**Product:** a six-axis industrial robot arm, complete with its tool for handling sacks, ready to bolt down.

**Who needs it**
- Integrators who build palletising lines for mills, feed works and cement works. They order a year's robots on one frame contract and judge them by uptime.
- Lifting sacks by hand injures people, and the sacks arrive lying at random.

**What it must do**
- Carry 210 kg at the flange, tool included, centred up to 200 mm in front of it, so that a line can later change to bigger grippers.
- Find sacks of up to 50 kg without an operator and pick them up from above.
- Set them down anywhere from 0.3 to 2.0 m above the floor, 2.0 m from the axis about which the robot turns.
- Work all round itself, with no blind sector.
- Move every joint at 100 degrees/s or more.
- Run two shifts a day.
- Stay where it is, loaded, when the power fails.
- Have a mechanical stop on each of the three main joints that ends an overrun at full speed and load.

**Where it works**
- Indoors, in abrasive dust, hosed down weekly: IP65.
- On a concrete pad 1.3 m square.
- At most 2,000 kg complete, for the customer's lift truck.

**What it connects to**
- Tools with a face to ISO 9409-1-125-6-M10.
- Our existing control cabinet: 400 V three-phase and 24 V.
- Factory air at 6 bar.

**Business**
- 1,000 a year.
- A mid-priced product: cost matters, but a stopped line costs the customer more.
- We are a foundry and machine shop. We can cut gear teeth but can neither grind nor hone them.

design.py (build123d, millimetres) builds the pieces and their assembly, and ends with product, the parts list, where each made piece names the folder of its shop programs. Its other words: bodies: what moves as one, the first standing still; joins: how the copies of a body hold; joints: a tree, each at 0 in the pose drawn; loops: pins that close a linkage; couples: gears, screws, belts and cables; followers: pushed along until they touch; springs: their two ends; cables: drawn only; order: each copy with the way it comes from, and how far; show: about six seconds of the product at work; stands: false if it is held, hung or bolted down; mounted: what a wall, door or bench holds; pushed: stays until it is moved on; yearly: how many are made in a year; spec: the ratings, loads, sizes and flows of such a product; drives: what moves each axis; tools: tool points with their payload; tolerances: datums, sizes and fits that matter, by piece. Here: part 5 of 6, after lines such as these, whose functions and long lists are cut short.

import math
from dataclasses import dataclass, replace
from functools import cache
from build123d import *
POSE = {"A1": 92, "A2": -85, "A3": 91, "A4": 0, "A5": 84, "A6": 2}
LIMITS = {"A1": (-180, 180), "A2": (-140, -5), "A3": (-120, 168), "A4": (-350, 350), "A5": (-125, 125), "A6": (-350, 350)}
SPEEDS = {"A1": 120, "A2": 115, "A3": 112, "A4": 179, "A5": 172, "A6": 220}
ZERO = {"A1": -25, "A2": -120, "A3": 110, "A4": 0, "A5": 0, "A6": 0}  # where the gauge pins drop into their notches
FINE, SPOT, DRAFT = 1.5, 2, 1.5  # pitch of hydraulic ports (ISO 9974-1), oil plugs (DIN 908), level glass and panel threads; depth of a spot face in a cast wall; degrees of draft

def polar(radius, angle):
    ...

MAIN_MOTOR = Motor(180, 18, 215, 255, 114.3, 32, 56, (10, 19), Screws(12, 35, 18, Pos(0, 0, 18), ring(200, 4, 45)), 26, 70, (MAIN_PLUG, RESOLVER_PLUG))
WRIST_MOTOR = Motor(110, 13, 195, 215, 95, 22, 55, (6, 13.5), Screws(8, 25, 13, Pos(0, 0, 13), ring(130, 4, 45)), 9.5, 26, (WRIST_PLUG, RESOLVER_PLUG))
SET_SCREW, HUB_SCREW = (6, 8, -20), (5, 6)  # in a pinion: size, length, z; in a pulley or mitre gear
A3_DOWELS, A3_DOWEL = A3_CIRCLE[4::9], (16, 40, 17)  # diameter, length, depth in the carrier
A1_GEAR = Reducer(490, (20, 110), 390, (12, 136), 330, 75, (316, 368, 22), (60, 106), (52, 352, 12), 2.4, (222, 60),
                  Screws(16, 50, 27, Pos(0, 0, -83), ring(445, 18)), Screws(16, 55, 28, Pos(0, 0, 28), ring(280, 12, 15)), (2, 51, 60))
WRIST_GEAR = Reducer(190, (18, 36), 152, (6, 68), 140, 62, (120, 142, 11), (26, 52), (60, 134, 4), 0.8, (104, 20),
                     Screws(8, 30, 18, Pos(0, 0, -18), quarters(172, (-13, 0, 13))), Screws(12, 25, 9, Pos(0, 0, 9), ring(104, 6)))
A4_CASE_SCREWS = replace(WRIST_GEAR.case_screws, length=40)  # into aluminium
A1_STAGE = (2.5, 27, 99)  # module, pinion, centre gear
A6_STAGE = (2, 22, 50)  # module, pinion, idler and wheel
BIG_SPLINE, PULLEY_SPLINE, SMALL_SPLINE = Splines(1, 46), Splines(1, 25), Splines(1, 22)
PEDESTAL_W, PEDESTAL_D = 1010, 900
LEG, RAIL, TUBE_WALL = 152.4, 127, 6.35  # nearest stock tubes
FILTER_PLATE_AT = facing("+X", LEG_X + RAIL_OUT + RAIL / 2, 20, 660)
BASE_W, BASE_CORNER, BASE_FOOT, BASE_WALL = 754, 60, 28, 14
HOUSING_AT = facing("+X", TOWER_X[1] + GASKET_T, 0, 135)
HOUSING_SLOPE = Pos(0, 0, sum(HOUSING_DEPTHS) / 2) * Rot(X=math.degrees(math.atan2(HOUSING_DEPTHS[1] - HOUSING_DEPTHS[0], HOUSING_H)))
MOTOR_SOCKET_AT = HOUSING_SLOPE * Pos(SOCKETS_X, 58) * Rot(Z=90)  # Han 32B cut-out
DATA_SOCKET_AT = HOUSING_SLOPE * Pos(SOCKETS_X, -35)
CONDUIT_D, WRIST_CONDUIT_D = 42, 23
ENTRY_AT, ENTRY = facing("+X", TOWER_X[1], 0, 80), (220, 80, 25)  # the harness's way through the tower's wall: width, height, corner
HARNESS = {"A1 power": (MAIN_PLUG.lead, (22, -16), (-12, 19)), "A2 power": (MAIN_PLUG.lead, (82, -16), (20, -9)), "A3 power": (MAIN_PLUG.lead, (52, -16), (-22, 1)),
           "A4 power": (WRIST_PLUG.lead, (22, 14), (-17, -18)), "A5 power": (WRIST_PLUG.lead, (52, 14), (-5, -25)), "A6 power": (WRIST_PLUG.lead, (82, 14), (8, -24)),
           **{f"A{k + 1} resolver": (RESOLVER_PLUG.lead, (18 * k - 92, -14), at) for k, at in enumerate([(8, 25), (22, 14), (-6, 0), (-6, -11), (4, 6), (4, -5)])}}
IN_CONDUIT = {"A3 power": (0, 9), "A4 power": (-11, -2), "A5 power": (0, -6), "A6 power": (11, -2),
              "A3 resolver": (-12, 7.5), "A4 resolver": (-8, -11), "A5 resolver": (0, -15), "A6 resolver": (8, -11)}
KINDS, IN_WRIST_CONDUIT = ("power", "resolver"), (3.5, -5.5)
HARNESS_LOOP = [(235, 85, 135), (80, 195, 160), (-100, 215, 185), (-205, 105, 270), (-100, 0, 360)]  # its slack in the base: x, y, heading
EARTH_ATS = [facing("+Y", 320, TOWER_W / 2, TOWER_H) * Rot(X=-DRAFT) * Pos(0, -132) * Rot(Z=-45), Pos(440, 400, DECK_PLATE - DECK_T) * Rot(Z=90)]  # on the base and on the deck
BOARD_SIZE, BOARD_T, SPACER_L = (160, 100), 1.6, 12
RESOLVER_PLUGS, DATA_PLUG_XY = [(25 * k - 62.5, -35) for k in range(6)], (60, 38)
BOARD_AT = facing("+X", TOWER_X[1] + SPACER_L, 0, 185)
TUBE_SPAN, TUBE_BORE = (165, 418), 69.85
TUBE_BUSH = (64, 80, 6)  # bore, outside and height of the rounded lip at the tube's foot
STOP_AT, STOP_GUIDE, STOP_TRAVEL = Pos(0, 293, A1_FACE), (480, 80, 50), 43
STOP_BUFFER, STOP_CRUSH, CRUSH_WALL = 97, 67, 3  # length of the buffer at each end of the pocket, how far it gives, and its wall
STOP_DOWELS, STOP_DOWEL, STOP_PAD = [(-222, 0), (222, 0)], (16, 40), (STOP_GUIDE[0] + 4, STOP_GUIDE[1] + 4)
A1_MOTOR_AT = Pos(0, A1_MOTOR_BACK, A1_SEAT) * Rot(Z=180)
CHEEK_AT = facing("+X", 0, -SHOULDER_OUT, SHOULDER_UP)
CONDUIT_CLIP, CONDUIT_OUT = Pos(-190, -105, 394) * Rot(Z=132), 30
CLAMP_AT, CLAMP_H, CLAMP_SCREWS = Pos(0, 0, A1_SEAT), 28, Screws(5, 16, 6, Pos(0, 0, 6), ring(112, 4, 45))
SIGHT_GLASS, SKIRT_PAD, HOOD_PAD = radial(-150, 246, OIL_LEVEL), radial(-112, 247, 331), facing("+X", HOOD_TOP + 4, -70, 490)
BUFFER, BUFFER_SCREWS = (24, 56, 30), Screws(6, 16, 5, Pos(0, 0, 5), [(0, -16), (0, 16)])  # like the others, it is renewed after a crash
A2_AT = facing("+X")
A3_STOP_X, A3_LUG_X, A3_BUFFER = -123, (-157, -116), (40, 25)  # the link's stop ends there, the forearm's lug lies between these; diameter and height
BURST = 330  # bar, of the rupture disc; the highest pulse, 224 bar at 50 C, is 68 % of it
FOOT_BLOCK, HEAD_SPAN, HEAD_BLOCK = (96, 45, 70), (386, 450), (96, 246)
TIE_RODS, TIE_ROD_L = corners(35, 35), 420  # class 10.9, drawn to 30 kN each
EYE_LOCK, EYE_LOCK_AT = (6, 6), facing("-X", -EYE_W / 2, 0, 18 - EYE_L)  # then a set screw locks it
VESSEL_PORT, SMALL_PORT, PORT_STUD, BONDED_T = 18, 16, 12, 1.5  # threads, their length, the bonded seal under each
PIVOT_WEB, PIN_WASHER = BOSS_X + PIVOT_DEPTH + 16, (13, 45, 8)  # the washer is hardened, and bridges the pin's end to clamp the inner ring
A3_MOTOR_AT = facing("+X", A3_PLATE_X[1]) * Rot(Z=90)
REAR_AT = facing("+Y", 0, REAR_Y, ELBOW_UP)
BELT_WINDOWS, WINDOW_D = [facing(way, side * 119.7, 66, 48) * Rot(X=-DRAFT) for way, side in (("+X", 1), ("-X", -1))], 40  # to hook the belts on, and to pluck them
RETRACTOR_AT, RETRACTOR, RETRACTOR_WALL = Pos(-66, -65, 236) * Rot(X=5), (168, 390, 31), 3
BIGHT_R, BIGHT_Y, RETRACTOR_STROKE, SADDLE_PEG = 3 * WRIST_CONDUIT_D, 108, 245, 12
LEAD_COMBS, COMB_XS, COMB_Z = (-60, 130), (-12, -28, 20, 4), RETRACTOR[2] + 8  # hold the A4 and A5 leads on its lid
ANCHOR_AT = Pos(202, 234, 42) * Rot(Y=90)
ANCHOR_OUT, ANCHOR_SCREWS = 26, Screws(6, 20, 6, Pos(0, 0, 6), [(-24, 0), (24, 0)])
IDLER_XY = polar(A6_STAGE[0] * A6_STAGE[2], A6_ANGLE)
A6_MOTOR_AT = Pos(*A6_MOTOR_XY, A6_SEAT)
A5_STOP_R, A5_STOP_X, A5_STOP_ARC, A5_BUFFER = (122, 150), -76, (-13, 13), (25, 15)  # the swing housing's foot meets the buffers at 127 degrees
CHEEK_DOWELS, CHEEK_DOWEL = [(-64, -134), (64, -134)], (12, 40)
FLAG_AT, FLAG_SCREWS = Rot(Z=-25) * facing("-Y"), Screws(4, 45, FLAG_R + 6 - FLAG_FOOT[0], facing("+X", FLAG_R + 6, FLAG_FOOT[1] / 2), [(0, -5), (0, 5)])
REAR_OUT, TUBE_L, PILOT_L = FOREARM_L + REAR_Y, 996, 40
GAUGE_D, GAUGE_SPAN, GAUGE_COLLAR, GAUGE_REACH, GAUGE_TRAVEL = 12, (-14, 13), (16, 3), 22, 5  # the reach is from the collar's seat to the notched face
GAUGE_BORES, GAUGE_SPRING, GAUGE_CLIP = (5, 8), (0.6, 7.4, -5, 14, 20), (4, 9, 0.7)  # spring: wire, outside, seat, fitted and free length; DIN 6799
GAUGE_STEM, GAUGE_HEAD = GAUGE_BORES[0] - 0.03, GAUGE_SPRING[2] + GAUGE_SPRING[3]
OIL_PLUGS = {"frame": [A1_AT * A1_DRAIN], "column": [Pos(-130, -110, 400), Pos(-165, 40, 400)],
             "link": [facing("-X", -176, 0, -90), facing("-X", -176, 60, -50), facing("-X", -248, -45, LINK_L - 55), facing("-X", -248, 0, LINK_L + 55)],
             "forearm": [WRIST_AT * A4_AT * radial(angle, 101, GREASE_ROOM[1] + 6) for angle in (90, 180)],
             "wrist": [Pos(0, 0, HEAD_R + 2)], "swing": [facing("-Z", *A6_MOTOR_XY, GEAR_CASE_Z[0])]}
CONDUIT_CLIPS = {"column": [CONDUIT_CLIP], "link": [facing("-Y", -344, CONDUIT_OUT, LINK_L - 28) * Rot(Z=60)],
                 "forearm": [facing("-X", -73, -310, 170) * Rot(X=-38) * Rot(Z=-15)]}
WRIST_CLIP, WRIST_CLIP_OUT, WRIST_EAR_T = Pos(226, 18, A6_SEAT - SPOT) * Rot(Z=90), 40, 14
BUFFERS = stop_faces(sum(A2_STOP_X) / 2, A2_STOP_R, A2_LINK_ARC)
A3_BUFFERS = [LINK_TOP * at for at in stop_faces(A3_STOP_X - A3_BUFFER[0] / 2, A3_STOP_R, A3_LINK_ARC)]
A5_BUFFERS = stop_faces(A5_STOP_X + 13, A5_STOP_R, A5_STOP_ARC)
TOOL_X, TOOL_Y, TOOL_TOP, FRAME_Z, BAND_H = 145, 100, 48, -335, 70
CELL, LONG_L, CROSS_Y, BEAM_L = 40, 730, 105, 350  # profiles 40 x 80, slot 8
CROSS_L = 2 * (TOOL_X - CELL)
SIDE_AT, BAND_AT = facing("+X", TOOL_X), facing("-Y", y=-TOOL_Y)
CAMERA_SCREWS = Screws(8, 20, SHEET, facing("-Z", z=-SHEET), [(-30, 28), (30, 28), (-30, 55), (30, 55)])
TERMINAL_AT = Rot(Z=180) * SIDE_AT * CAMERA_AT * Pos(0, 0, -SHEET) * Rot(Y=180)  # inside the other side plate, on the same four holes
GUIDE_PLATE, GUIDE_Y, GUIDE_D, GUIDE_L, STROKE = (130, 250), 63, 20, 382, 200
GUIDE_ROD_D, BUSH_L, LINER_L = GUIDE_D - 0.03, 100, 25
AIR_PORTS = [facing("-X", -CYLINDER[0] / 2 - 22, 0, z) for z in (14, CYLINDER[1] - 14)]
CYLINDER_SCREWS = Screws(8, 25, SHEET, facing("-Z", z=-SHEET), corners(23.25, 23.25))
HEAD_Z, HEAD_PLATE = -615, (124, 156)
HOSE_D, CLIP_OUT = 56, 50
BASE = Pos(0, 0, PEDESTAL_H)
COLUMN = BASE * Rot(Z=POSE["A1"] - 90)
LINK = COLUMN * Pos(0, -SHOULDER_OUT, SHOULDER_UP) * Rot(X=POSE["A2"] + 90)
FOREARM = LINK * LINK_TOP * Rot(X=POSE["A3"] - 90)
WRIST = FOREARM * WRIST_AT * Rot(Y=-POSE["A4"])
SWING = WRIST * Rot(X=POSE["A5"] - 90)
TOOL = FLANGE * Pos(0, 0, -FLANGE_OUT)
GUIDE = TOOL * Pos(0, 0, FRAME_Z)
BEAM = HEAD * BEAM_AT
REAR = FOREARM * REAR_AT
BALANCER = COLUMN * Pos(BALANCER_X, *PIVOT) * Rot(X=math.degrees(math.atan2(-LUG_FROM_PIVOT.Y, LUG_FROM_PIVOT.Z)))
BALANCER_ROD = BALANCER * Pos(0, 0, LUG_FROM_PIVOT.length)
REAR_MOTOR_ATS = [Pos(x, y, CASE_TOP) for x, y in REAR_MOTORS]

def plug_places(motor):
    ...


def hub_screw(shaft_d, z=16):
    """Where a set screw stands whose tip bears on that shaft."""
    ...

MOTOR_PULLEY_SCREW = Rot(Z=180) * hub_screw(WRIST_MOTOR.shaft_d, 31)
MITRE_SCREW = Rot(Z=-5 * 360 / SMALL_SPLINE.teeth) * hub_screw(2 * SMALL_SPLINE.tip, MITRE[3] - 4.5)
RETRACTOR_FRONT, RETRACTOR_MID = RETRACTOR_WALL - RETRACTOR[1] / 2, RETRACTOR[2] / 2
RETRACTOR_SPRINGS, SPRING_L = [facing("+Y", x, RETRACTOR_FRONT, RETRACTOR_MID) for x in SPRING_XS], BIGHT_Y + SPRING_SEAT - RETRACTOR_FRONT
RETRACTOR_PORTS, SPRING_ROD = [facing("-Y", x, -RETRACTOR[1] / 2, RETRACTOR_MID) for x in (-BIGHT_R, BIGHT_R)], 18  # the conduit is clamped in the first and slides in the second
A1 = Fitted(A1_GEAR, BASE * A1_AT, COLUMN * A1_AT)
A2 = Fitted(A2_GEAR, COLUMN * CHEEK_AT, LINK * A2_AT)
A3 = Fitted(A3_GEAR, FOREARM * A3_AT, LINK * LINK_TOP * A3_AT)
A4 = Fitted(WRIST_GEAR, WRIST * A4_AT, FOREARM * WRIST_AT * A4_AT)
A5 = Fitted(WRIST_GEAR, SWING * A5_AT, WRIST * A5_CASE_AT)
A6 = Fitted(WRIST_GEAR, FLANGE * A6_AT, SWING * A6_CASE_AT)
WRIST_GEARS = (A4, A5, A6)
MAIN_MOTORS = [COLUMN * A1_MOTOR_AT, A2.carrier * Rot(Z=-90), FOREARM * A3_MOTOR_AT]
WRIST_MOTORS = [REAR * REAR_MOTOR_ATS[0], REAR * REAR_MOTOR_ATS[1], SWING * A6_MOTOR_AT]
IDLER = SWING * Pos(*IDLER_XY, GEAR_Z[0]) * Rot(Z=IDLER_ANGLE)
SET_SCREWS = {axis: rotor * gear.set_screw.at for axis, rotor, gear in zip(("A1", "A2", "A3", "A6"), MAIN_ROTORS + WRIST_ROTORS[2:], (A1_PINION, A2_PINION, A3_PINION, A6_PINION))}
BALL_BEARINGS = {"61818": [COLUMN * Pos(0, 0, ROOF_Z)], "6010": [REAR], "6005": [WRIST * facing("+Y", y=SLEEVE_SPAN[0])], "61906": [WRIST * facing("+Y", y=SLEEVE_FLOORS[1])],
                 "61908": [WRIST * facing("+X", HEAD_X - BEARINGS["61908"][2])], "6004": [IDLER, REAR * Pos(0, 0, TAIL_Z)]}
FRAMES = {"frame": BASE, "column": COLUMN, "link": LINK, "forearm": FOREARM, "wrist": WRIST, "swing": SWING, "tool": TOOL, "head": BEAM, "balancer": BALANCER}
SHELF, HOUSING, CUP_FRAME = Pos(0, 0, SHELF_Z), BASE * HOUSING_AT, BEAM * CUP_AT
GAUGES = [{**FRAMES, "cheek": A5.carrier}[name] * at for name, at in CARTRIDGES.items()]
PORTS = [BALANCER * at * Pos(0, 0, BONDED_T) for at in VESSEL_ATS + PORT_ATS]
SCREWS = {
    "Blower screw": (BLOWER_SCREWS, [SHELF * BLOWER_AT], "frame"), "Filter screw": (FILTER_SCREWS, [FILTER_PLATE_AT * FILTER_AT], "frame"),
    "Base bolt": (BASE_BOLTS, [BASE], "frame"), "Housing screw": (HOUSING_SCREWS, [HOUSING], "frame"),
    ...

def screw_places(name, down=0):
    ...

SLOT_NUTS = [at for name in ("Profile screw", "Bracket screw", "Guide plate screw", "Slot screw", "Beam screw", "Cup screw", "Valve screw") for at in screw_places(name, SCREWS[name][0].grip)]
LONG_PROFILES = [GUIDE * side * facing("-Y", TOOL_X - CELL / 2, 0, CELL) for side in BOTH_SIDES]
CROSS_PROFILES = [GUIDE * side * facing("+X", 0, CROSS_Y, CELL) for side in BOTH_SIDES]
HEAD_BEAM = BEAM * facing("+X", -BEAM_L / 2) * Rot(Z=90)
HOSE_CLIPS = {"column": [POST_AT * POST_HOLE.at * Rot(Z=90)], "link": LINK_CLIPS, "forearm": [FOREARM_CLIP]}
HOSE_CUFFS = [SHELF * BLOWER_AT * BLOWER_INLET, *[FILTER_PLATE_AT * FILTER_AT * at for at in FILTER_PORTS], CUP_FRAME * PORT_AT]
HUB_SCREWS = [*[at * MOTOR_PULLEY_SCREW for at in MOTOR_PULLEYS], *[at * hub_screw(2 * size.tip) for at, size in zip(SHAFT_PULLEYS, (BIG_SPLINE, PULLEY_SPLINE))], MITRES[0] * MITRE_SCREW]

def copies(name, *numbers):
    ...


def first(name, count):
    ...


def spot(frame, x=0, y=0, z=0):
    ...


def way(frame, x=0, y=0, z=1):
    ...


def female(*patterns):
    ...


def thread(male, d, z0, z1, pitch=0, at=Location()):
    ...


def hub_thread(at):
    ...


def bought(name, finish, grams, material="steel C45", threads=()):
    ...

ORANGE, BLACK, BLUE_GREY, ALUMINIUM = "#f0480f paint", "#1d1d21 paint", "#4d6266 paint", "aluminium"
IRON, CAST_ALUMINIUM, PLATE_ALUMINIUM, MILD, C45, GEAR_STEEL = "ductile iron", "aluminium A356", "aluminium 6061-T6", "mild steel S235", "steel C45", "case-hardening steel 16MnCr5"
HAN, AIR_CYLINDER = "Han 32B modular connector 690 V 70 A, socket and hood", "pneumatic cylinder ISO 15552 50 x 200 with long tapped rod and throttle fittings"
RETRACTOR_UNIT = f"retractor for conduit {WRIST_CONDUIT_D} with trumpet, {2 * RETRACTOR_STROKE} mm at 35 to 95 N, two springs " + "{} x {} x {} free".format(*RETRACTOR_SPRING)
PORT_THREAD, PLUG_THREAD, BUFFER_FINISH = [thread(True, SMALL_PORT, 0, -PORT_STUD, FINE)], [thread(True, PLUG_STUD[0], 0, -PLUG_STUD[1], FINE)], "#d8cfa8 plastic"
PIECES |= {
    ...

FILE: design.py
    "Gauge cap": bought("screw cap M12 x 1", "nickel", 6, "brass C360", [thread(False, GAUGE_D, GAUGE_SPAN[1] - 7, GAUGE_SPAN[1], 1)]),
    "Hub screw": {"bought": "ISO4026 M{}x{}".format(*HUB_SCREW)}, "Eye set screw": {"bought": "ISO4026 M{}x{}".format(*EYE_LOCK)},
    "Pin washer": bought("hardened heavy washer {} x {} x {}".format(*PIN_WASHER), "zinc steel", 92, "alloy steel 42CrMo4"),
    "Valve terminal": bought("valve terminal 24 V 3 W with a 5/2 valve, an air branch and sockets for camera and head", BLACK, 1100, PLATE_ALUMINIUM, female(CAMERA_SCREWS)),
    "Tool dowel": {"bought": "ISO2338 10x24"}, "A3 dowel": bought("hardened diamond locating pin {} x {}".format(*A3_DOWEL), "steel", 46),
    "Cheek dowel": {"bought": "ISO2338 {}x{}".format(*CHEEK_DOWEL)}, "Base washer": {"bought": "ISO7089 M24"},
    "Tie rod": {"bought": f"ROD M10x{TIE_ROD_L}"}, "Tie rod nut": {"bought": "ISO4032 M10"}, "Set screw": {"bought": "ISO4026 M{}x{}".format(*SET_SCREW)},
    "Blower": bought("side-channel vacuum blower 400 V 2.2 kW, 0.3 bar, with relief and 24 V vent valves", "#16245a paint", 24000, "aluminium A380"),
    "Filter": bought("vacuum filter canister 200 with bracket", BLACK, 4000),
    "Power socket": bought(HAN, ALUMINIUM, 300, "aluminium A380"), "Power hood": bought(HAN, ALUMINIUM, 400, "aluminium A380"),
    "Data connector": bought("17-pole data connector 24 V with angled hood, M20 x 1.5 panel thread", ALUMINIUM, 190, "aluminium A380", [thread(True, 20, 0, -9, FINE)]),
    "Retractor case": bought(RETRACTOR_UNIT, "black plastic", 850, "PA6-GF30"), "Retractor saddle": bought(RETRACTOR_UNIT, "black plastic", 150, "acetal (POM)"),
    "Retractor spring": bought(RETRACTOR_UNIT, "steel", 58, "spring steel"),
    "Conduit anchor": bought(f"split clamp with trumpet for corrugated conduit {WRIST_CONDUIT_D}", "black plastic", 80, "PA6-GF30"),
    "Board spacer": bought("hexagon spacer M3 x 12, male and female", "brass", 3, "brass C360", [thread(True, 3, 0, -6), thread(False, 3, SPACER_L, SPACER_L - 7)]),
    "Mitre gear": bought("hardened mitre gear, module 2.5, 32 teeth, splined bore", "steel", 400, threads=hub_thread(MITRE_SCREW)),
    "A4 pulley": bought("flanged timing pulley 8M, 56 teeth, spline 48", ALUMINIUM, 930, PLATE_ALUMINIUM, hub_thread(hub_screw(2 * BIG_SPLINE.tip))),
    "A5 pulley": bought("flanged timing pulley 8M, 56 teeth, spline 27", ALUMINIUM, 1000, PLATE_ALUMINIUM, hub_thread(hub_screw(2 * PULLEY_SPLINE.tip))),
    "Motor pulley": bought("timing pulley 8M, 22 teeth, bore 22 with keyway", "steel", 480, threads=hub_thread(MOTOR_PULLEY_SCREW)),
    "Belt": bought("carbon-cord timing belt 544-8M-21", "black rubber", 55, "TPU"),  # it pulls 340 N at the motor's rated torque and 930 N at its peak
    "Oil plug": bought("magnetic screw plug M16 x 1.5 with sealant-coated thread", "zinc steel", 25, threads=PLUG_THREAD),
    "Sight glass": bought("oil level glass M16 x 1.5 with sealant-coated thread", "nickel", 30, "brass C360", PLUG_THREAD),
    "Rupture disc": bought(f"screw-in rupture disc M16 x 1.5, {BURST} bar", "zinc steel", 40, threads=PORT_THREAD),
    "Filling valve": bought("hydraulic filling valve M16 x 1.5, 400 bar", "zinc steel", 50, threads=PORT_THREAD),
    "Pressure gauge": bought("glycerine-filled pressure gauge 50, 400 bar, back entry M16 x 1.5", "stainless steel", 150, "stainless steel 304", PORT_THREAD),
    "Pressure switch": bought("pressure switch M16 x 1.5, 400 bar, 24 V, IP65, two contacts that open at 70 bar falling", "zinc steel", 150, threads=PORT_THREAD),
    "Accumulator": bought("diaphragm accumulator 0.75 l, 350 bar, M18 x 1.5", BLACK, 4500, threads=[thread(True, VESSEL_PORT, 0, -PORT_STUD, FINE)]),
    "Rod seal": bought("hydraulic rod seal 36 x 44 x 5.8, 400 bar", "black rubber", 3, "TPU"), "Rod wiper": bought("press-in wiper 36 x 44 x 5", "black rubber", 5, "TPU"),
    "Rod bush": bought("PTFE-lined plain bush 36 x 40 x 20", "brass", 35, "phosphor bronze"), "Piston seal": bought("energised piston seal 60 x 49 x 4, 400 bar", "black rubber", 6, "TPU"),
    "Piston guide band": bought("PTFE and bronze guide band 3.9 x 1.55, cut to length", "#6b4a2e plastic", 3, "PTFE") | {"flexible": True},
    "A1 buffer": bought(f"one-shot steel crush buffer, 135 kN over {STOP_CRUSH} mm, {STOP_BUFFER} long", "zinc steel", 390), "Stop dowel": {"bought": "ISO2338 {}x{}".format(*STOP_DOWEL)},
    "A2 buffer": bought("polyurethane stop buffer {} x {} x {} on a steel foot".format(*BUFFER), BUFFER_FINISH, 80, "TPU"),
    "A3 buffer": bought("polyurethane stop buffer {} x {} on an M10 stud".format(*A3_BUFFER), BUFFER_FINISH, 70, "TPU", [thread(True, 10, 0, -12)]),
    "A5 buffer": bought("polyurethane stop buffer {} x {} on an M8 stud".format(*A5_BUFFER), BUFFER_FINISH, 20, "TPU", [thread(True, 8, 0, -12)]),
    "Hose clip": bought("pipe clip 56 on an M10 stud", "zinc steel", 90, threads=[thread(True, 10, 0, -12)]),
    "Camera": bought("3D camera 24 V 40 W", BLACK, 4300, PLATE_ALUMINIUM, female(CAMERA_SCREWS)),
    "Corner bracket": bought("profile bracket 40 x 80", ALUMINIUM, 90, "aluminium A380"), "Slot nut": bought("slot nut 8 M8", "zinc steel", 14, threads=[thread(False, 8, -1, -11.5)]),
    "Air cylinder": bought(AIR_CYLINDER, "#3a4560 paint", 1700, PLATE_ALUMINIUM, female(CYLINDER_SCREWS)),
    "Air cylinder rod": bought(AIR_CYLINDER, "chrome", 850, threads=[thread(False, 10, HEAD_Z - FRAME_Z, HEAD_Z - FRAME_Z + 20)]),
    "Linear bush": bought(f"flanged tandem plain guide bush {GUIDE_D} x {BUSH_L} with two PTFE-lined liners, 20 kN each", "steel", 380),
    "Clamp collar": bought("slit clamp collar 20 x 32 x 14", "steel", 50),
    "Release valve": bought("blow-off valve 24 V 5 W with air tank and vacuum switch", "#93405a paint", 900, PLATE_ALUMINIUM),
    "Air fitting": bought("push-in fitting M8 for 8 mm tube", "nickel", 15, "brass C360", [thread(True, 8, 0, -5)]),
}

AXES = {"A1": ("frame", "column", BASE), "A2": ("column", "link", A2.carrier), "A3": ("link", "forearm", A3.carrier),
        "A4": ("forearm", "wrist", A4.carrier), "A5": ("wrist", "swing", WRIST * A2_AT), "A6": ("swing", "tool", A6.carrier)}
BODIES = {
    "frame": [],
    "column": ["Column-1", "Tube seal-1", "Hose post-1", "Balancer pin-1", "Eye inner ring-1", "Eye spacer-1", *first("Main motor O-ring", 2),
               "Bearing 61818 outer ring-1", "A2 reducer carrier-1", "Harness clamp-1", "Sight glass-1"],
    "link": ["Link arm-1", "Balancer pin-2", "Eye inner ring-2", "Eye spacer-2", "Pin washer-1", *first("A2 buffer", 2), *first("A3 buffer", 2)],
    "forearm": ["Forearm-1", "A3 reducer carrier-1", "A3 motor plate-1", "Pinion seal-1", "Bearing plate-1", "Belt case-1", "Retractor case-1", "Bearing 6010 outer ring-1",
                "Bearing 6004 outer ring-2", "A3 pressure ring-1", "A4 shaft seal-1", *[copy for name in ("Belt", "A3 dowel", "Nut plate", "Window plug", "Retractor spring") for copy in first(name, 2)]],
    "wrist": ["Wrist body-1", "A4 reducer carrier-1", "Bearing sleeve-1", "Conduit anchor-1", *[f"Bearing {size} outer ring-1" for size in ("61908", "6005", "61906")], *first("A5 buffer", 2)],
    "swing": ["Swing housing-1", "Swing cheek-1", "Wrist reducer carrier-1", "Trunnion-1", "Wrist motor O-ring-1", "Wrist conduit clip-1", *first("Cheek dowel", 2),
              "Bearing 61908 inner ring-1", "Bearing 6004 inner ring-1", "Idler pin-1", "End washer-3"],
    "tool": ["Tool flange-1", "Zeroing flag-1", "Wrist reducer carrier-2", "Top plate-1", "Tool dowel-1", "Camera-1", "Valve terminal-1", "Guide plate-1", "Air cylinder-1",
             *first("Corner bracket", 4), *first("Slot nut", 29),
             *[copy for name in ("Side plate", "Tie band", "Long profile", "Cross profile", "Linear bush") for copy in first(name, 2)]],
    "head": ["Head plate-1", "Air cylinder rod-1", "Head beam-1", "Release valve-1", "Suction cup-1", "Suction lip-1", "Air fitting-1", "Hose cuff-4", *first("Guide rod", 2), *first("Hanger", 2),
             *first("Clamp collar", 2), *first("Slot nut", len(SLOT_NUTS))[29:]],
    "balancer": ["Balancer foot-1", "Balancer barrel-1", "Balancer head-1", "Barrel O-ring-1", "Rod seal-1", "Filling valve-1", "Rupture disc-1", "Eye outer ring-1",
                 *first("Tie rod", 4), *first("Tie rod nut", 4), *first("Accumulator", 2), "Rod bush-1", "Rod wiper-1", "Pressure gauge-1", "Pressure switch-1", *first("Bonded seal M18", 2), *first("Bonded seal M16", 4)],
    "balancer rod": ["Piston rod-1", "Piston-1", "Piston seal-1", *first("Piston guide band", 2), "Rod O-ring-1", "Rod eye-1", "Eye set screw-1", "Eye outer ring-2"],
    "trailing stop": ["Trailing stop-1"], "retractor": ["Retractor saddle-1"],
}
FITTINGS = {name: [(f"{name}-{k}", body, at) for k, (body, at) in enumerate(((body, FRAMES[body] * at) for body, ats in places.items() for at in ats), 1)]
            for name, places in (("Oil plug", OIL_PLUGS), ("Hose clip", HOSE_CLIPS), ("Conduit clip", CONDUIT_CLIPS))}
for fittings in FITTINGS.values():
    for copy, body, _ in fittings:
        BODIES[body].append(copy)

# The ranges are the bare arm's; with this tool and its hose the controller is set to less
JOINTS = [{"name": axis, "type": "hinge", "on": on, "moves": moves, "at": spot(frame), "axis": way(frame), "range": [end - POSE[axis] for end in LIMITS[axis]]} for axis, (on, moves, frame) in AXES.items()]
JOINTS += [
    {"name": "head stroke", "type": "slide", "on": "tool", "moves": "head", "at": spot(GUIDE), "axis": way(GUIDE), "range": [0, STROKE]},
    {"name": "balancer swing", "type": "hinge", "on": "column", "moves": "balancer", "at": spot(BALANCER), "axis": way(COLUMN, 1, 0, 0)},
    {"name": "balancer stroke", "type": "slide", "on": "balancer", "moves": "balancer rod", "at": spot(BALANCER, z=HEAD_SPAN[1]), "axis": way(BALANCER), "range": [-9, 289]},
    {"name": "trailing stop", "type": "slide", "on": "frame", "moves": "trailing stop", "at": spot(BASE * STOP_AT, z=20), "axis": [1, 0, 0], "range": [-STOP_TRAVEL, STOP_TRAVEL]},
    {"name": "retractor", "type": "slide", "on": "forearm", "moves": "retractor", "at": spot(FOREARM * RETRACTOR_AT * RETRACTOR_SPRINGS[0], z=SPRING_L),
     "axis": way(FOREARM * RETRACTOR_AT, 0, -1, 0), "range": [0, RETRACTOR_STROKE]},
]
COUPLES = []


def geared(name, on, members, frame, axis, drive, between, **couple):
    """A body of a drive train on a hinge of its own, and what turns it."""
    BODIES[name] = members
    JOINTS.append({"name": name, "type": "hinge", "on": on, "moves": name, "at": spot(frame), "axis": axis})
    COUPLES.append({"follows": name, "drive": drive, "between": between, **couple})


def case_parts(size, k=1):
    return [f"{size} reducer case-{k}", f"{size} output seal-{k}", *copies(f"{size} main bearing", 2 * k - 1, 2 * k)]


def motor_parts(size, k):
    return [*[f"{size} motor {name}-{k}" for name in ("housing", "stator", "brake", "resolver")], *copies(f"{size} motor bearing", 2 * k - 1, 2 * k)]


MOTORS = {"A1": ("Main", 1, "column"), "A2": ("Main", 2, "column"), "A3": ("Main", 3, "forearm"), "A4": ("Wrist", 1, "forearm"), "A5": ("Wrist", 2, "forearm"), "A6": ("Wrist", 3, "swing")}
for number, (size, k, body) in enumerate(MOTORS.values(), 1):
    BODIES[body] += motor_parts(size, k) + [f"{size} motor plug-{k}", f"Resolver plug-{number}"]
for axis, fit, carrier_body, case_body, sense in (("A1", A1, "frame", "column", 1), ("A2", A2, "column", "link", 1), ("A3", A3, "forearm", "link", -1)):
    BODIES[case_body] += case_parts(axis) + [f"{axis} O-ring-1"]
    along, output = way(AXES[axis][2]), f"{axis} reducer {'case' if sense > 0 else 'carrier'}-1"
    for k, at in enumerate(fit.cranks, 1):
        crank = f"{axis} reducer crank-{k}"
        geared(f"{axis} crank {k}", carrier_body, [crank], at * Pos(0, 0, -fit.gear.discs[0]), along, f"{axis} disc 1", [crank, f"{axis} reducer disc-1"], ratio=-1, unit=True)
    for k, at in enumerate(fit.discs, 1):
        disc = f"{axis} reducer disc-{k}"
        geared(f"{axis} disc {k}", f"{axis} crank 1", [disc], at * Pos((3 - 2 * k) * fit.gear.posts[0] / 2, 0), along, axis, [disc, output], ratio=-sense * fit.gear.pins[0], unit=True)
WRIST_UNITS = {"A4": ("A4 reducer carrier-1", "A4 reducer eccentric-1"), **{f"A{k + 4}": (f"Wrist reducer carrier-{k}", f"Wrist reducer eccentric-{k}") for k in (1, 2)}}

WRIST_INPUTS = [["A4 shaft-1", "A4 shaft end-1", "A4 shaft O-ring-1", "A4 pulley-1", "Hub screw-3", "Bearing 6010 inner ring-1", "Spindle seal-1", *first("A4 shaft circlip", 2)],
                ["Spline stub-1", "Mitre gear-2", "End washer-1"], ["Spline stub-2", "A6 wheel-1", "End washer-2"]]
for n, ((axis, (carrier, eccentric)), fit, driver) in enumerate(zip(WRIST_UNITS.items(), WRIST_GEARS, WRIST_INPUTS), 1):
    on, along = AXES[axis][0], way(AXES[axis][2])
    BODIES[on] += case_parts("Wrist", n) + [f"Wrist O-ring-{n}"]
    geared(f"{axis} input", on, [eccentric, *driver], fit.input, along, axis, [eccentric, carrier], ratio=-WRIST_GEAR.ratio, unit=True)
    for k, at in enumerate(fit.discs, 1):
        disc = f"Wrist reducer disc-{2 * n - 2 + k}"
        geared(f"{axis} disc {k}", f"{axis} input", [disc], at, along, f"{axis} input", [disc, eccentric], ratio=-WRIST_GEAR.pins[0] / WRIST_GEAR.ratio, unit=True)
UP, BACK = way(BASE), way(REAR)
geared("A1 centre gear", "column", ["A1 centre gear-1", "Bearing 61818 inner ring-1", "Centre bearing inner ring-1"], BALL_BEARINGS["61818"][0], UP, "A1",
       ["A1 centre gear-1", "A1 reducer crank-1"], ratio=-A1_GEAR.ratio, unit=True)
geared("A1 rotor", "column", ["Main motor rotor-1", "A1 pinion-1", "Set screw-1"], MAIN_MOTORS[0], UP, "A1 centre gear", ["A1 pinion-1", "A1 centre gear-1"], ratio=-A1_STAGE[2] / A1_STAGE[1])
for axis, k, fit in (("A2", 2, A2), ("A3", 3, A3)):
    geared(f"{axis} rotor", MOTORS[axis][2], [f"Main motor rotor-{k}", f"{axis} pinion-1", f"Set screw-{k}"], MAIN_MOTORS[k - 1], way(fit.carrier), f"{axis} crank 1",
           [f"{axis} pinion-1", f"{axis} reducer crank-1"], ratio=-fit.gear.spur[2] / fit.gear.spur[1])
geared("A4 rotor", "forearm", ["Wrist motor rotor-1", "Motor pulley-1", "Hub screw-1"], WRIST_MOTORS[0], way(A4.carrier), "A4 input", ["Motor pulley-1", "A4 pulley-1"], belt="Belt-1")
geared("A5 shaft", "wrist", ["Mitre spindle-1", "A5 shaft-1", "A5 shaft end-1", "A5 pulley-1", "Mitre gear-1", *copies("Hub screw", 4, 5), "Shaft spacer-1", "Spindle circlip-1",
                             "Bearing 6005 inner ring-1", "Bearing 61906 inner ring-1", "Bearing 6004 inner ring-2"],
       BALL_BEARINGS["6005"][0], BACK, "A5 input", ["Mitre gear-1", "Mitre gear-2"], ratio=1)
geared("A5 rotor", "forearm", ["Wrist motor rotor-2", "Motor pulley-2", "Hub screw-2"], WRIST_MOTORS[1], BACK, "A5 shaft", ["Motor pulley-2", "A5 pulley-1"], belt="Belt-2")
geared("A6 idler", "swing", ["A6 idler-1", "Bearing 6004 outer ring-1", "Idler circlip-1"], IDLER, way(A6.carrier), "A6 input", ["A6 idler-1", "A6 wheel-1"], ratio=-1)
geared("A6 rotor", "swing", ["Wrist motor rotor-3", "A6 pinion-1", "Set screw-4"], WRIST_MOTORS[2], way(A6.carrier), "A6 idler", ["A6 pinion-1", "A6 idler-1"], ratio=-A6_STAGE[2] / A6_STAGE[1])
for name, (_, _, body) in SCREWS.items():
    BODIES[body] += first(name, len(screw_places(name)))

GAUGE_HOSTS = {"A1": ("frame", "Base-1"), "A2": ("column", "Column-1"), "A3": ("forearm", "Forearm-1"), "A4": ("wrist", "Wrist body-1"), "A5": ("swing", "Swing cheek-1"),
               "A6": ("swing", "Swing housing-1")}
SPRINGS = [{"copy": f"Retractor spring-{k}", "from": ["forearm", spot(FOREARM * RETRACTOR_AT * at)], "to": ["retractor", spot(FOREARM * RETRACTOR_AT * at, z=SPRING_L)]}
           for k, at in enumerate(RETRACTOR_SPRINGS, 1)]
for k, ((axis, (body, _)), at) in enumerate(zip(GAUGE_HOSTS.items(), GAUGES), 1):
    name = f"{axis} gauge pin"
    BODIES[body] += [f"{part}-{k}" for part in ("Zeroing cartridge", "Gauge spring", "Gauge cap")]
    BODIES[name] = [f"Gauge pin-{k}", f"Gauge clip-{k}"]
    JOINTS.append({"name": name, "type": "slide", "on": body, "moves": name, "at": spot(at), "axis": way(at, z=-1), "range": [0, GAUGE_TRAVEL], "after": {axis: ZERO[axis] - POSE[axis]}})
    SPRINGS.append({"copy": f"Gauge spring-{k}", "from": [body, spot(at, z=GAUGE_SPRING[2])], "to": [name, spot(at, z=GAUGE_HEAD)]})

# Motor turns for one of the joint: A1 228, A2 and A3 234, A4 and A5 150.2, A6 134. The torques are the motors' at 80 to 85 % efficiency, or the reducer's limit.
# Rated torque lasts up to half the top speed, where a motor gives its rated power; faster moves are short, and the controller limits the mean.
# Weight and payload ask up to 10500 N m of A2; the counterbalance leaves its motor under 5000 N m in every pose, loaded or empty.
TORQUES = {"A1": (5000, 12000), "A2": (5150, 13900), "A3": (4900, 12000), "A4": (1100, 2200), "A5": (1100, 2200), "A6": (1000, 2400)}
DRIVES = [{"joint": axis, "by": [f"{size} motor stator-{k}", f"{size} motor rotor-{k}"], "rated": TORQUES[axis][0], "peak": TORQUES[axis][1], "speed": SPEEDS[axis], "brake": True,
           **({"with": "A4"} if axis == "A5" else {})} for axis, (size, k, _) in MOTORS.items()]
DRIVES.append({"joint": "head stroke", "by": ["Air cylinder-1", "Air cylinder rod-1"], "rated": 890, "peak": 990, "speed": 300})  # at 6 bar

LEG_PAIRS = {"Long rail": [(1, 2), (3, 4)], "Short rail": [(1, 4), (2, 3)]}
JOINS = [[a, b, "weld"] for a, b in (  # MAG fillet welds
    *[(f"Leg-{k}", other) for k in range(1, 5) for other in (f"Foot plate-{k}", "Deck-1")],
    *[(f"{rail}-{k + 1}", f"Leg-{leg}") for rail, pairs in LEG_PAIRS.items() for k in range(4) for leg in pairs[k % 2]],
    *[(f"{rail}-{k}", "Deck-1") for rail in LEG_PAIRS for k in (1, 2)],
    ("Shelf-1", "Long rail-3"), ("Shelf-1", "Long rail-4"), ("Filter plate-1", "Short rail-1"), ("Filter plate-1", "Short rail-3"))]
JOINS += [[a, b, "press"] for a, b in (
    ("Round base pin-1", "Deck-1"), ("Flattened base pin-1", "Deck-1"), ("Tube seal-1", "Column-1"), ("Pinion seal-1", "A3 reducer carrier-1"), ("A4 shaft seal-1", "Forearm-1"),
    ("Spindle seal-1", "A4 reducer eccentric-1"), ("Rod bush-1", "Balancer head-1"), ("Rod wiper-1", "Balancer head-1"), ("Harness grommet-1", "Base-1"), ("Tube bush-1", "Cable tube-1"),
    ("Bearing sleeve-1", "Wrist body-1"), ("Tool dowel-1", "Tool flange-1"), ("Eye outer ring-1", "Balancer foot-1"), ("Eye outer ring-2", "Rod eye-1"),
    ("A4 shaft end-1", "A4 shaft-1"), ("A5 shaft end-1", "A5 shaft-1"), *[(f"Zeroing cartridge-{k}", host) for k, (_, host) in enumerate(GAUGE_HOSTS.values(), 1)],
    *[(copy, host) for name, host in (("A3 dowel", "A3 reducer carrier-1"), ("Cheek dowel", "Swing housing-1"), ("Stop dowel", "Base-1"), ("Window plug", "Belt case-1"))
      for copy in first(name, 2)])]
JOINS.append(["Cable tube-1", "A1 reducer carrier-1", "glue"])  # retaining compound, which also seals against the oil
# The idler's inner ring is clamped by its pin, and the spindle's outer rings are shut in against the sleeve's shoulders.
# The outer ring at the inner shaft's tail floats, and so does the inner ring on the trunnion.
for size, k, shaft, seat in (("61818", 1, "A1 centre gear", "Column"), ("6010", 1, "A4 shaft", "Bearing plate"), ("6005", 1, "Mitre spindle", None),
                             ("61906", 1, "Mitre spindle", None), ("61908", 1, None, "Wrist body"), ("6004", 1, None, "A6 idler"), ("6004", 2, "A5 shaft end", None)):
    JOINS += [[f"Bearing {size} {side} ring-{k}", f"{host}-1", "press"] for side, host in (("inner", shaft), ("outer", seat)) if host]
JOINS += [[f"Hose cuff-{k}", spigot, "clamp"] for k, spigot in enumerate(("Blower-1", "Filter-1", "Filter-1", "Suction cup-1"), 1)]
JOINS += [[f"Clamp collar-{k}", f"Guide rod-{k}", "clamp"] for k in (1, 2)]
JOINS += [["Suction lip-1", "Suction cup-1", "glue"], *[[buffer, "Stop guide-1", "glue"] for buffer in first("A1 buffer", 2)]]


# ---------------------------------------------------------------- order of assembly
def put(names, frame=BASE, x=0, y=0, z=1, travel=120):
    return {"put": [names] if isinstance(names, str) else names, "from": way(frame, x, y, z), "travel": travel}


def group(name, start, *steps):
    return {"group": name, "steps": [{"put": [start] if isinstance(start, str) else start}, *steps]}


def tighten(name, *which):
    pattern, frames, _ = SCREWS[name]
    count = len(pattern.points)
    return [put(first(name, (k + 1) * count)[-count:], frames[k] * pattern.seat, travel=pattern.length + 2) for k in which or range(len(frames))]


def screw_in(body):
    return [put(copy, at, travel=20) for fittings in FITTINGS.values() for copy, on, at in fittings if on == body]


def bearing(size, k=1):
    return [f"Bearing {size} {side} ring-{k}" for side in ("inner", "outer")]


def gauge(axis):
    k = int(axis[1])
    at = GAUGES[k - 1]
    return [group(f"{axis} gauge", f"Zeroing cartridge-{k}", put(f"Gauge spring-{k}", at), put(f"Gauge pin-{k}", at), put(f"Gauge clip-{k}", at, -1, 0, 0, 20), put(f"Gauge cap-{k}", at)),
            put(f"@{axis} gauge", at, travel=GAUGE_REACH)]


def main_reducer(axis, fit, *more):
    unit = [*case_parts(axis), f"{axis} reducer carrier-1", *first(f"{axis} reducer disc", 2), *first(f"{axis} reducer crank", 3)]
    unit += ["A1 centre gear-1", "Centre bearing inner ring-1", "Centre bearing outer ring-1"] * (axis == "A1")
    return group(f"{axis} reducer", unit, put(f"{axis} O-ring-1", fit.case, z=-1), *more)


def wrist_reducer(n, *more):
    unit = [*case_parts("Wrist", n), *WRIST_UNITS[f"A{n + 3}"], *copies("Wrist reducer disc", 2 * n - 1, 2 * n)]
    return group(f"A{n + 3} reducer", unit, put(f"Wrist O-ring-{n}", WRIST_GEARS[n - 1].case, z=-1), *more)


def input_gear(k, gear):
    at = WRIST_GEARS[k].input
    return [put(f"Spline stub-{k}", at, z=-1), put(gear, at, z=-1), put(f"End washer-{k}", at, z=-1), *tighten(f"A{k + 4} gear screw")]


def mount_motor(axis, driver, travel):
    size, k, _ = MOTORS[axis]
    frame, number = (MAIN_MOTORS if size == "Main" else WRIST_MOTORS)[k - 1], int(axis[1])
    lock = [put(f"Set screw-{n}", at, travel=12) for n, (name, at) in enumerate(SET_SCREWS.items(), 1) if name == axis] or [put(f"Hub screw-{k}", HUB_SCREWS[k - 1], travel=12)]
    seal = [put(ring_copy, frame, travel=travel) for name, ring_copy in (("A1", "Main motor O-ring-1"), ("A2", "Main motor O-ring-2"), ("A6", "Wrist motor O-ring-1")) if name == axis]
    return [group(f"{axis} motor", [*motor_parts(size, k), f"{size} motor rotor-{k}"], put(driver, frame, z=-1), *lock, put([f"{size} motor plug-{k}", f"Resolver plug-{number}"], frame, z=-1, travel=15)),
            *seal, put(f"@{axis} motor", frame, travel=travel), *tighten(f"{axis} motor screw")]


def with_nuts(name, frame, length):
    """A profile with the slot nuts that lie in it."""
    inside = [(k, (frame.inverse() * at * Pos(0, 0, -6)).position) for k, at in enumerate(SLOT_NUTS, 1)]
    nuts = [k for k, p in inside if abs(p.X) < CELL / 2 and abs(p.Y) < CELL and abs(p.Z) < length / 2]
    return group(name.lower(), name, put(copies("Slot nut", *nuts), frame, travel=length))


ORDER = [
    {"put": first("Foot plate", 4)}, put(first("Leg", 4)),
    put(copies("Long rail", 1, 3), y=1, z=0, travel=200), put(copies("Long rail", 2, 4), y=-1, z=0, travel=200),
    put(copies("Short rail", 1, 3), x=1, z=0, travel=200), put(copies("Short rail", 2, 4), x=-1, z=0, travel=200),
    {"put": ["Shelf-1"], "path": [[0, 0, -30], [0, -PEDESTAL_D, 0]]}, put("Filter plate-1", FILTER_PLATE_AT), put("Deck-1"),
    {"put": ["Blower-1"], "path": [[0, 0, RAIL + 5], [0, -PEDESTAL_D / 2, 0]]},
    *[{"put": copies("Blower screw", k, k + 1), "path": [[0, 0, RAIL + 30], [0, side * PEDESTAL_D, 0]]} for k, side in ((1, 1), (3, -1))],
    put("Filter-1", FILTER_PLATE_AT), *tighten("Filter screw"), put(["Round base pin-1", "Flattened base pin-1"]),

    main_reducer("A1", A1, put(bearing("61818")), put("Cable tube-1", z=-1, travel=260), put("Tube bush-1", z=-1)),
    group("turret", "Column-1", put("@A1 reducer", z=-1, travel=200), *tighten("A1 case screw"), put("Base-1", z=-1), *tighten("A1 carrier screw"), *screw_in("frame")),
    put("@turret"), put(first("Base washer", 8), travel=20), *tighten("Base bolt"), *gauge("A1"),
    group("stop", "Stop guide-1", put(first("A1 buffer", 2), z=-1), put("Trailing stop-1", z=-1, travel=160)), put("@stop", y=1, z=0), put(first("Stop dowel", 2), travel=75),
    *tighten("Stop guide screw"),
    put("Harness grommet-1", HOUSING), put(first("Board spacer", 6), HOUSING), put("Resolver board-1", HOUSING), *tighten("Board screw"),
    put("Housing gasket-1", HOUSING), put("Connector housing-1", HOUSING), *tighten("Housing screw"),
    put("Data connector-1", HOUSING * HOUSING_SLOPE), put(["Power socket-1", "Power hood-1"], HOUSING * HOUSING_SLOPE), *tighten("Socket screw"),
    put("Tube seal-1", travel=400), put("Harness clamp-1", travel=400), *tighten("Harness clamp screw"), put("Tower cover-1", travel=20), *tighten("Cover screw"),
    *gauge("A2"), *mount_motor("A1", "A1 pinion-1", 450), put("Hose post-1"), put("Sight glass-1", COLUMN * SIGHT_GLASS), *screw_in("column"),

    main_reducer("A2", A2), main_reducer("A3", A3, put("Pinion seal-1", A3.carrier), put(first("A3 dowel", 2), A3.carrier)),
    group("link", "Link arm-1", put("@A2 reducer", A2.case), *tighten("A2 case screw"), put("@A3 reducer", A3.case), *tighten("A3 case screw"),
          *[put(f"{axis} buffer-{k}", LINK * at, travel=20) for axis, ats in (("A2", BUFFERS), ("A3", A3_BUFFERS)) for k, at in enumerate(ats, 1)],
          *tighten("Buffer screw"), *screw_in("link")),
    put("@link", A2.case, z=-1, travel=200), *tighten("A2 carrier screw"), *mount_motor("A2", "A2 pinion-1", 420),
    put("Forearm-1", A3.carrier), put("A3 pressure ring-1", A3.carrier, travel=200), *tighten("A3 carrier screw"), *gauge("A3"),
    put("A3 motor plate-1", A3.carrier), *tighten("Motor plate screw"), *mount_motor("A3", "A3 pinion-1", 380),

    group("A4 shaft", "A4 shaft-1", put("A4 shaft end-1", REAR, z=-1), put("A4 shaft O-ring-1", REAR, z=-1), put("A4 shaft circlip-1", REAR)),
    put("@A4 shaft", REAR, travel=REAR_OUT), put("A4 shaft seal-1", A4.case),
    group("bearing plate", "Bearing plate-1", put(bearing("6010"), REAR, z=-1)), put("@bearing plate", REAR), *tighten("Bearing plate screw"), put("A4 shaft circlip-2", REAR),
    wrist_reducer(1, put("Spindle seal-1", A4.case)), group("spindle", "Mitre spindle-1", put(bearing("61906"), A4.case, travel=180)),
    group("sleeve", "Bearing sleeve-1", put("@spindle", REAR, travel=180), put(bearing("6005"), A4.case), put("Spindle circlip-1", A4.case), put("Shaft spacer-1", A4.case)),
    group("wrist", "Wrist body-1", put("@sleeve", REAR, travel=220), put(bearing("61908"), A5.case, z=-1), put("@A4 reducer", REAR), *tighten("A4 carrier screw"), *screw_in("wrist")),
    put("@wrist", A4.case),
    *[{"put": first("A4 case screw", 3 * k + 3)[-3:], "path": [way(A4.case, z=A4_CASE_SCREWS.length + 2), way(A4.case, *polar(80, 90 * k), 0)]} for k in range(4)],
    group("A5 shaft", "A5 shaft-1", put("A5 shaft end-1", REAR)), put("@A5 shaft", REAR, travel=REAR_OUT),
    put("A4 pulley-1", REAR), put("Hub screw-3", HUB_SCREWS[2], travel=70), put("A5 pulley-1", REAR), put("Hub screw-4", HUB_SCREWS[3], travel=70), put(bearing("6004", 2), REAR),
    *[{"put": [belt], "in_place": "wound"} for belt in first("Belt", 2)],
    group("belt case", "Belt case-1", put(first("Nut plate", 2), REAR, z=-1), *tighten("Jack screw")), put("@belt case", REAR), *tighten("Belt case screw"),
    *mount_motor("A4", "Motor pulley-1", 80), *mount_motor("A5", "Motor pulley-2", 80), *[put(f"Window plug-{k}", REAR * at, travel=12) for k, at in enumerate(BELT_WINDOWS, 1)],
    put(["Retractor case-1", "Retractor saddle-1", *first("Retractor spring", 2)], FOREARM * RETRACTOR_AT), *tighten("Retractor screw"), *screw_in("forearm"),
    put("Conduit anchor-1", WRIST * ANCHOR_AT), *tighten("Anchor screw"),
    {"put": ["Mitre gear-1"], "path": [way(WRIST, 0, -25, 0), way(WRIST, -140, 0, 0)]}, put("Hub screw-5", HUB_SCREWS[4], travel=80),
    wrist_reducer(2, *input_gear(1, "Mitre gear-2")), put("@A5 reducer", A5.case), *tighten("A5 case screw"),
    *[put(f"A5 buffer-{k}", WRIST * at, travel=20) for k, at in enumerate(A5_BUFFERS, 1)],
    wrist_reducer(3, *input_gear(2, "A6 wheel-1")), group("idler", "A6 idler-1", put(bearing("6004"), A6.case), put("Idler circlip-1", A6.case)),
    group("swing", "Swing housing-1", {"put": ["@idler"], "path": [way(SWING, z=-2), way(SWING, -IDLER_XY[0], -IDLER_XY[1], 0), way(SWING, z=-70)]}, put("Idler pin-1", A6.case),
          put("End washer-3", SWING, 0, 1, 0), *tighten("Idler screw"), put("@A6 reducer", A6.case), *tighten("A6 case screw"), put(first("Cheek dowel", 2), A5.case)),
    put("@swing", A6.case, travel=200), put("Swing cheek-1", A5.case), *tighten("A5 carrier screw"), *tighten("Cheek screw"),
    put("Trunnion-1", A5.case, z=-1), *tighten("Trunnion screw"), *screw_in("swing"), *gauge("A4"), *gauge("A5"), *gauge("A6"), *mount_motor("A6", "A6 pinion-1", 120),
    put("Wrist conduit clip-1", SWING, travel=20),
    put("Tool flange-1", A6.case), *tighten("A6 carrier screw"), put("Tool dowel-1", A6.case), put("Zeroing flag-1", A6.carrier * FLAG_AT, 1, 0, 0), *tighten("Flag screw"),

    group("piston", "Piston rod-1", put("Rod O-ring-1", BALANCER, z=-1), put("Piston-1", BALANCER, z=-1), *tighten("Piston screw"), put("Piston seal-1", BALANCER, z=-1),
          *[{"put": [band], "in_place": "wound"} for band in first("Piston guide band", 2)]),
    group("gland", "Balancer head-1", put("Rod bush-1", BALANCER, z=-1), put("Rod seal-1", BALANCER), put("Rod wiper-1", BALANCER), put("Barrel O-ring-1", BALANCER, z=-1),
          *[put(copy, at) for copy, at in zip(first("Bonded seal M18", 2) + first("Bonded seal M16", 4), PORTS)],
          *[put(copy, at) for copy, at in zip((*first("Accumulator", 2), "Filling valve-1", "Rupture disc-1", "Pressure gauge-1", "Pressure switch-1"), PORTS)]),
    group("barrel", "Balancer barrel-1", put("@piston", BALANCER, z=-1, travel=460)),
    group("balancer", "Balancer foot-1", put("@barrel", BALANCER), put("@gland", BALANCER, travel=400),
          put(first("Tie rod", 4), BALANCER, travel=TIE_ROD_L), put(first("Tie rod nut", 4), BALANCER), put("Rod eye-1", BALANCER), put("Eye set screw-1", BALANCER_ROD * EYE_LOCK_AT, travel=12),
          *[put([f"Eye inner ring-{k}", f"Eye outer ring-{k}"], A2.case) for k in (1, 2)], put("Eye spacer-1", A2.case), put("Eye spacer-2", A2.case, z=-1)),
    put("@balancer", BALANCER, 0, 1, 0, 400), put(first("Balancer pin", 2), A2.case, z=-1), put("Pivot screw-1", A2.case, travel=200), put("Pin washer-1", A2.case, travel=20), *tighten("Lug screw"),

    put("Top plate-1", A6.case), *tighten("Tool screw"), put("Side plate-1", TOOL * SIDE_AT), *tighten("Side plate screw", 0), put("Camera-1", TOOL * SIDE_AT), *tighten("Camera screw"),
    put("Side plate-2", TOOL * SIDE_AT, z=-1), *tighten("Side plate screw", 1), put("Valve terminal-1", TOOL * TERMINAL_AT, travel=40), *tighten("Terminal screw"),
    put("Tie band-1", TOOL * BAND_AT), put("Tie band-2", TOOL * BAND_AT, z=-1), *tighten("Band screw"),
    *[with_nuts(f"Long profile-{k}", at, LONG_L) for k, at in enumerate(LONG_PROFILES, 1)], *[with_nuts(f"Cross profile-{k}", at, CROSS_L) for k, at in enumerate(CROSS_PROFILES, 1)],
    group("guide", "Guide plate-1", put(first("Linear bush", 2), TOOL), *tighten("Bush screw"), put(["Air cylinder-1", "Air cylinder rod-1"], TOOL, travel=300), *tighten("Cylinder screw")),
    group("tool frame", "@long profile-1", put("@cross profile-1", TOOL), put("@cross profile-2", TOOL), put("@long profile-2", TOOL), put(first("Corner bracket", 4), TOOL),
          *tighten("Bracket screw"), put("@guide", A6.case, travel=320), *tighten("Guide plate screw"), *tighten("Slot screw")),
    put("@tool frame", A6.case, travel=320), *tighten("Profile screw"),
    group("slide", "Head plate-1", put(first("Hanger", 2), A6.case), *tighten("Hanger screw")),
    put(first("Guide rod", 2), A6.case), put(first("Clamp collar", 2), A6.case), put("@slide", A6.case), *tighten("Rod screw"), with_nuts("Head beam-1", HEAD_BEAM, BEAM_L),
    group("cup", "@head beam-1", put("Release valve-1", BEAM), *tighten("Valve screw"), put("Suction cup-1", BEAM, z=-1), *tighten("Cup screw"), put("Air fitting-1", BEAM), put("Suction lip-1", BEAM, z=-1)),
    put("@cup", A6.case), *tighten("Beam screw"),
    *[put(f"Hose cuff-{k}", at, travel=30) for k, at in enumerate(HOSE_CUFFS, 1)], *[put(f"Earth lug-{k}", BASE * at, travel=20) for k, at in enumerate(EARTH_ATS, 1)], *tighten("Earth screw"),
]


# ---------------------------------------------------------------- cables and hoses
def on(body, *points, at=Location()):
    return [(body, spot(FRAMES[body] * at, *point)) for point in points]


def cable(d, finish, *runs):
    """At each stop it heads along the circle through that stop and its neighbours; a plug, gland or clip, with its two stops close together, holds it straight."""
    stops = [stop for run in runs for stop in run]
    chords = [Vector(*b) - Vector(*a) for (_, a), (_, b) in zip(stops, stops[1:])]
    pulls = [Vector(), *[chord / chord.length ** 2 if chord.length > 26 else chord for chord in chords], Vector()]
    return {"d": d, "finish": finish, "through": [[body, point, [round(v, 4) for v in (a + b).normalized()]] for (body, point), a, b in zip(stops, pulls, pulls[1:])]}


def into_plug(body, motor, at, k):
    return on(body, (0, 0, -5), (0, 0, 0), at=at * plug_places(motor)[k] * Pos(0, 0, -motor.plugs[k].length))


def through_a1(name, start, *runs):
    """Through the grommet, round the slack loop and up the tube to the clamp: 1.3 m are free to twist, by 145 degrees a metre at most."""
    d, hole, (x, y) = HARNESS[name]
    loop = [stop for *at, heading in HARNESS_LOOP for stop in on("frame", (0, y, 60 - x), at=Pos(at) * Rot(Z=heading))]
    return cable(d, LEAD, start, on("frame", (*hole, 0), (*hole, -BASE_WALL), at=ENTRY_AT), loop, on("frame", (x, y, TUBE_SPAN[0] - TUBE_BUSH[2]), (x, y, TUBE_SPAN[0])),
                 on("column", (x, y, CLAMP_H - 5), (x, y, CLAMP_H), at=CLAMP_AT), *runs)


def in_conduit(name, body, *ys):
    x, z = IN_CONDUIT[name]
    return on(body, *[(x, y, CONDUIT_OUT + z) for y in ys], at=CONDUIT_CLIPS[body][0])


def down_to_conduit(name):
    x, z = IN_CONDUIT[name]
    return on("column", *[(x + side, y, z + up) for side, y, up in ((-21, -146, 102), (0, -89, 83), (5, -68, 54))], at=CONDUIT_CLIP) + in_conduit(name, "column", -20, -15)


def through_combs(x):
    return on("forearm", (x + 17, -194, 44), *[(x, y + end, COMB_Z) for y in LEAD_COMBS for end in (-5, 5)], at=RETRACTOR_AT)


def over_belt_case(motor_at, k):
    plug = (REAR_AT * motor_at * plug_places(WRIST_MOTOR)[k]).position
    return on("forearm", ((plug.X + RETRACTOR_AT.position.X) / 2, 205, 305))


def round_saddle():
    legs = [[(side * BIGHT_R, y, RETRACTOR_MID) for y in (-RETRACTOR[1] / 2, RETRACTOR_FRONT, BIGHT_Y - 5)] for side in (-1, 1)]
    bight = [(x, BIGHT_Y + y, RETRACTOR_MID) for x, y in (polar(BIGHT_R, angle) for angle in range(180, -1, -30))]
    return on("forearm", *legs[0], *bight, *legs[1][::-1], at=RETRACTOR_AT)


def through_clip(body, k=0, sense=1, clips=HOSE_CLIPS, out=CLIP_OUT):
    return on(body, (0, -10 * sense, out), (0, 10 * sense, out), at=clips[body][k])


def from_power_socket(y):
    return on("frame", (-14, y, -24), (-18, y, -24), at=HOUSING_AT * MOTOR_SOCKET_AT)


def from_board(k):
    x, y = RESOLVER_PLUGS[k]
    return on("frame", (x, y, 9), (x, y, 14), (x, y - 40, 50), at=BOARD_AT)


def into_cylinder(k):
    return on("tool", (0, 0, 22), (0, 0, 0), at=Pos(0, 0, FRAME_Z) * AIR_PORTS[k])


OVER_THE_ELBOW = ([(-62, -300, 246), (-30, -225, 274), (32, -152, 277), (102, -122, 243), (129, -117, 165), (128, -117, 87), (143, -117, 49)],
                  [(-58, -276, 243), (-30, -200, 268), (30, -132, 270), (100, -104, 238), (128, -100, 150), (140, -96, 10)])
INTO_RETRACTOR = ([(-80, -338, 221), (-95, -342, 251), (-122, -325, 260), (-135, -298, 244)], [(-75, -330, 217), (-91, -333, 245), (-119, -320, 253), (-138, -297, 242)])
LEAD, HOSE, AIR, EARTH = "black rubber", "#cfc8b4 plastic", "#2a44b0 plastic", "#7fa51e plastic"
# Supply rails, all from the cabinet, which fuses each, and whose two-channel stop circuit cuts the drives and drops the brakes:
#   A1 to A3, 400 V: 1.25 N m/A, so 21 A rated, 56 A peak and 345 V of back-EMF at top speed; 6 mm2, nine 70 A contacts of the Han connector, M40 plugs
#   A4 to A6, 400 V: 1.15 N m/A, so 8.3 A rated, 23 A peak and 345 V at most; 1.5 mm2, nine 40 A contacts, M23 plugs
#   brakes, 24 V, 6 A in all: a 12-pole module of the same connector, one pair in each motor's power lead
#   resolver board, 24 V, 0.3 A: data connector, with the RS-485 pair; each screened resolver lead (excitation, sine, cosine, thermistor) ends on its own plug of the board
#   all twelve leads run unbroken from the base to their motors' plugs: those of A3 to A6 in one conduit through the link and round the elbow's loop;
#   A6's go on in a conduit of their own, of which A4 winds up to 450 mm round the nose, out of the 490 that the retractor holds
#   camera 24 V 1.7 A, valves and vacuum switch 24 V 0.4 A, air at 6 bar: in one sleeve beside the vacuum hose to the valve terminal, which feeds cylinder, camera and head
#   the counterbalance's pressure switch, in the stop circuit: a lead of its own, which leaves that sleeve at the hose post and passes to the cylinder along its pivot
#   blower, 400 V, 5 A, and its vent valve, 24 V: its own lead from a motor switch; base and pedestal each have a 16 mm2 earth wire
CABLES = [
    cable(32, LEAD, on("frame", (-76, 0, 75), (-150, 0, 78), at=HOUSING_AT * MOTOR_SOCKET_AT), on("frame", (612, 130, -4), (600, 230, -170), (570, 330, -600), (595, 420, -900), (640, 700, -984))),
    cable(10, LEAD, on("frame", (0, -64, 28), (0, -95, 28), at=HOUSING_AT * DATA_SOCKET_AT), on("frame", (560, 190, -50), (700, 330, -250), (690, 380, -600), (700, 480, -960), (720, 700, -995))),
    cable(12, LEAD, on("frame", (120, -70, -420), (130, 100, -400), (140, 470, -400), (150, 560, -700), (160, 620, -970), (170, 760, -994))),
    cable(7, EARTH, on("frame", (0, -32, 5), (0, -60, 10), at=EARTH_ATS[0]), on("frame", (420, 235, 50), (520, 300, 10), (535, 330, -300), (570, 450, -960), (600, 700, -996))),
    cable(7, EARTH, on("frame", (0, -32, 5), (0, -70, 6), at=EARTH_ATS[1]), on("frame", (535, 400, -30), (530, 410, -300), (560, 520, -960), (585, 700, -996))),
    cable(8, LEAD, on("frame", (0, 0, -9), (-4, 0, -30), at=HOUSING_AT * DATA_SOCKET_AT), on("frame", (394, 61, 112), (414, 15, 145), (438, 20, 190)), on("frame", (*DATA_PLUG_XY, 12), (*DATA_PLUG_XY, 9), at=BOARD_AT)),
    through_a1("A1 power", from_power_socket(27), into_plug("column", MAIN_MOTOR, A1_MOTOR_AT, 0)),
    through_a1("A1 resolver", from_board(0), into_plug("column", MAIN_MOTOR, A1_MOTOR_AT, 1)),

    through_a1("A2 power", from_power_socket(-9), on("column", (42, -62, 546), (41, -148, 597)), into_plug("column", MAIN_MOTOR, CHEEK_AT * Rot(Z=-90), 0)),
    through_a1("A2 resolver", from_board(1), on("column", (45, -50, 590), (70, -170, 672)), into_plug("column", MAIN_MOTOR, CHEEK_AT * Rot(Z=-90), 1)),
    *[through_a1(f"{axis} power", from_power_socket(y), down_to_conduit(f"{axis} power")) for axis, y in (("A3", 9), ("A4", 22), ("A5", -2), ("A6", -27))],
    *[through_a1(f"A{k + 1} resolver", from_board(k), down_to_conduit(f"A{k + 1} resolver")) for k in range(2, 6)],
    cable(CONDUIT_D, LEAD, on("column", (0, -15, CONDUIT_OUT), (0, 10, CONDUIT_OUT), at=CONDUIT_CLIP), on("column", (-273, -237, 436)),
          on("link", (-301, -22, -86), (-290, -25, 80), (-275, 0, 500), (-272, 0, 990), (-272, 0, 1008), (-289, 0, 1071)), through_clip("link", 0, 1, CONDUIT_CLIPS, CONDUIT_OUT),
          on("forearm", (-425, -28, 33), (-456, -99, 88), (-432, -185, 122), (-365, -253, 127), (-275, -284, 115), (-179, -291, 126)),
          through_clip("forearm", 0, 1, CONDUIT_CLIPS, CONDUIT_OUT)),
    *[cable(plug.lead, LEAD, in_conduit(f"A3 {kind}", "forearm", 5, 10), on("forearm", *way_down), into_plug("forearm", MAIN_MOTOR, A3_MOTOR_AT, k))
      for k, (kind, plug, way_down) in enumerate(zip(KINDS, MAIN_MOTOR.plugs, OVER_THE_ELBOW))],
    *[cable(plug.lead, LEAD, in_conduit(f"A{n + 4} {kind}", "forearm", 5, 10), through_combs(COMB_XS[2 * n + k]), over_belt_case(at, k), into_plug("forearm", WRIST_MOTOR, REAR_AT * at, k))
      for n, at in enumerate(REAR_MOTOR_ATS) for k, (kind, plug) in enumerate(zip(KINDS, WRIST_MOTOR.plugs))],
    *[cable(plug.lead, LEAD, in_conduit(f"A6 {kind}", "forearm", 5, 10), on("forearm", *bow), on("forearm", (x, 0, 5), (x, 0, 0), at=RETRACTOR_AT * RETRACTOR_PORTS[0]))
      for kind, plug, x, bow in zip(KINDS, WRIST_MOTOR.plugs, IN_WRIST_CONDUIT, INTO_RETRACTOR)],
    cable(WRIST_CONDUIT_D, LEAD, round_saddle(), on("forearm", (-21, -400, 216), (0, -635, 190), (120, -810, 194)),
          on("wrist", (0, 12, ANCHOR_OUT), (0, -12, ANCHOR_OUT), at=ANCHOR_AT),
          on("wrist", (236, 180, 51), (260, 149, 72), (294, 124, 83), (321, 90, 74), (329, 55, 50), (313, 28, 20), (279, 16, -5)),
          on("swing", (0, -10, WRIST_CLIP_OUT), (0, 8, WRIST_CLIP_OUT), at=WRIST_CLIP)),
    *[cable(plug.lead, LEAD, on("swing", (0, 3, WRIST_CLIP_OUT + z), (0, 8, WRIST_CLIP_OUT + z), at=WRIST_CLIP), on("swing", *way_up), into_plug("swing", WRIST_MOTOR, A6_MOTOR_AT, k))
      for k, (plug, z, way_up) in enumerate(zip(WRIST_MOTOR.plugs, IN_WRIST_CONDUIT, ([(193, 17, 1), (183, 15, 27)], [(166, 14, 28)])))],
    cable(HOSE_D, HOSE, on("frame", (220, -150, -523), (290, -150, -505), (370, -130, -400), (480, -120, -395), (560, -100, -500), (610, -20, -540), (619, 20, -480), (619, 20, -435))),
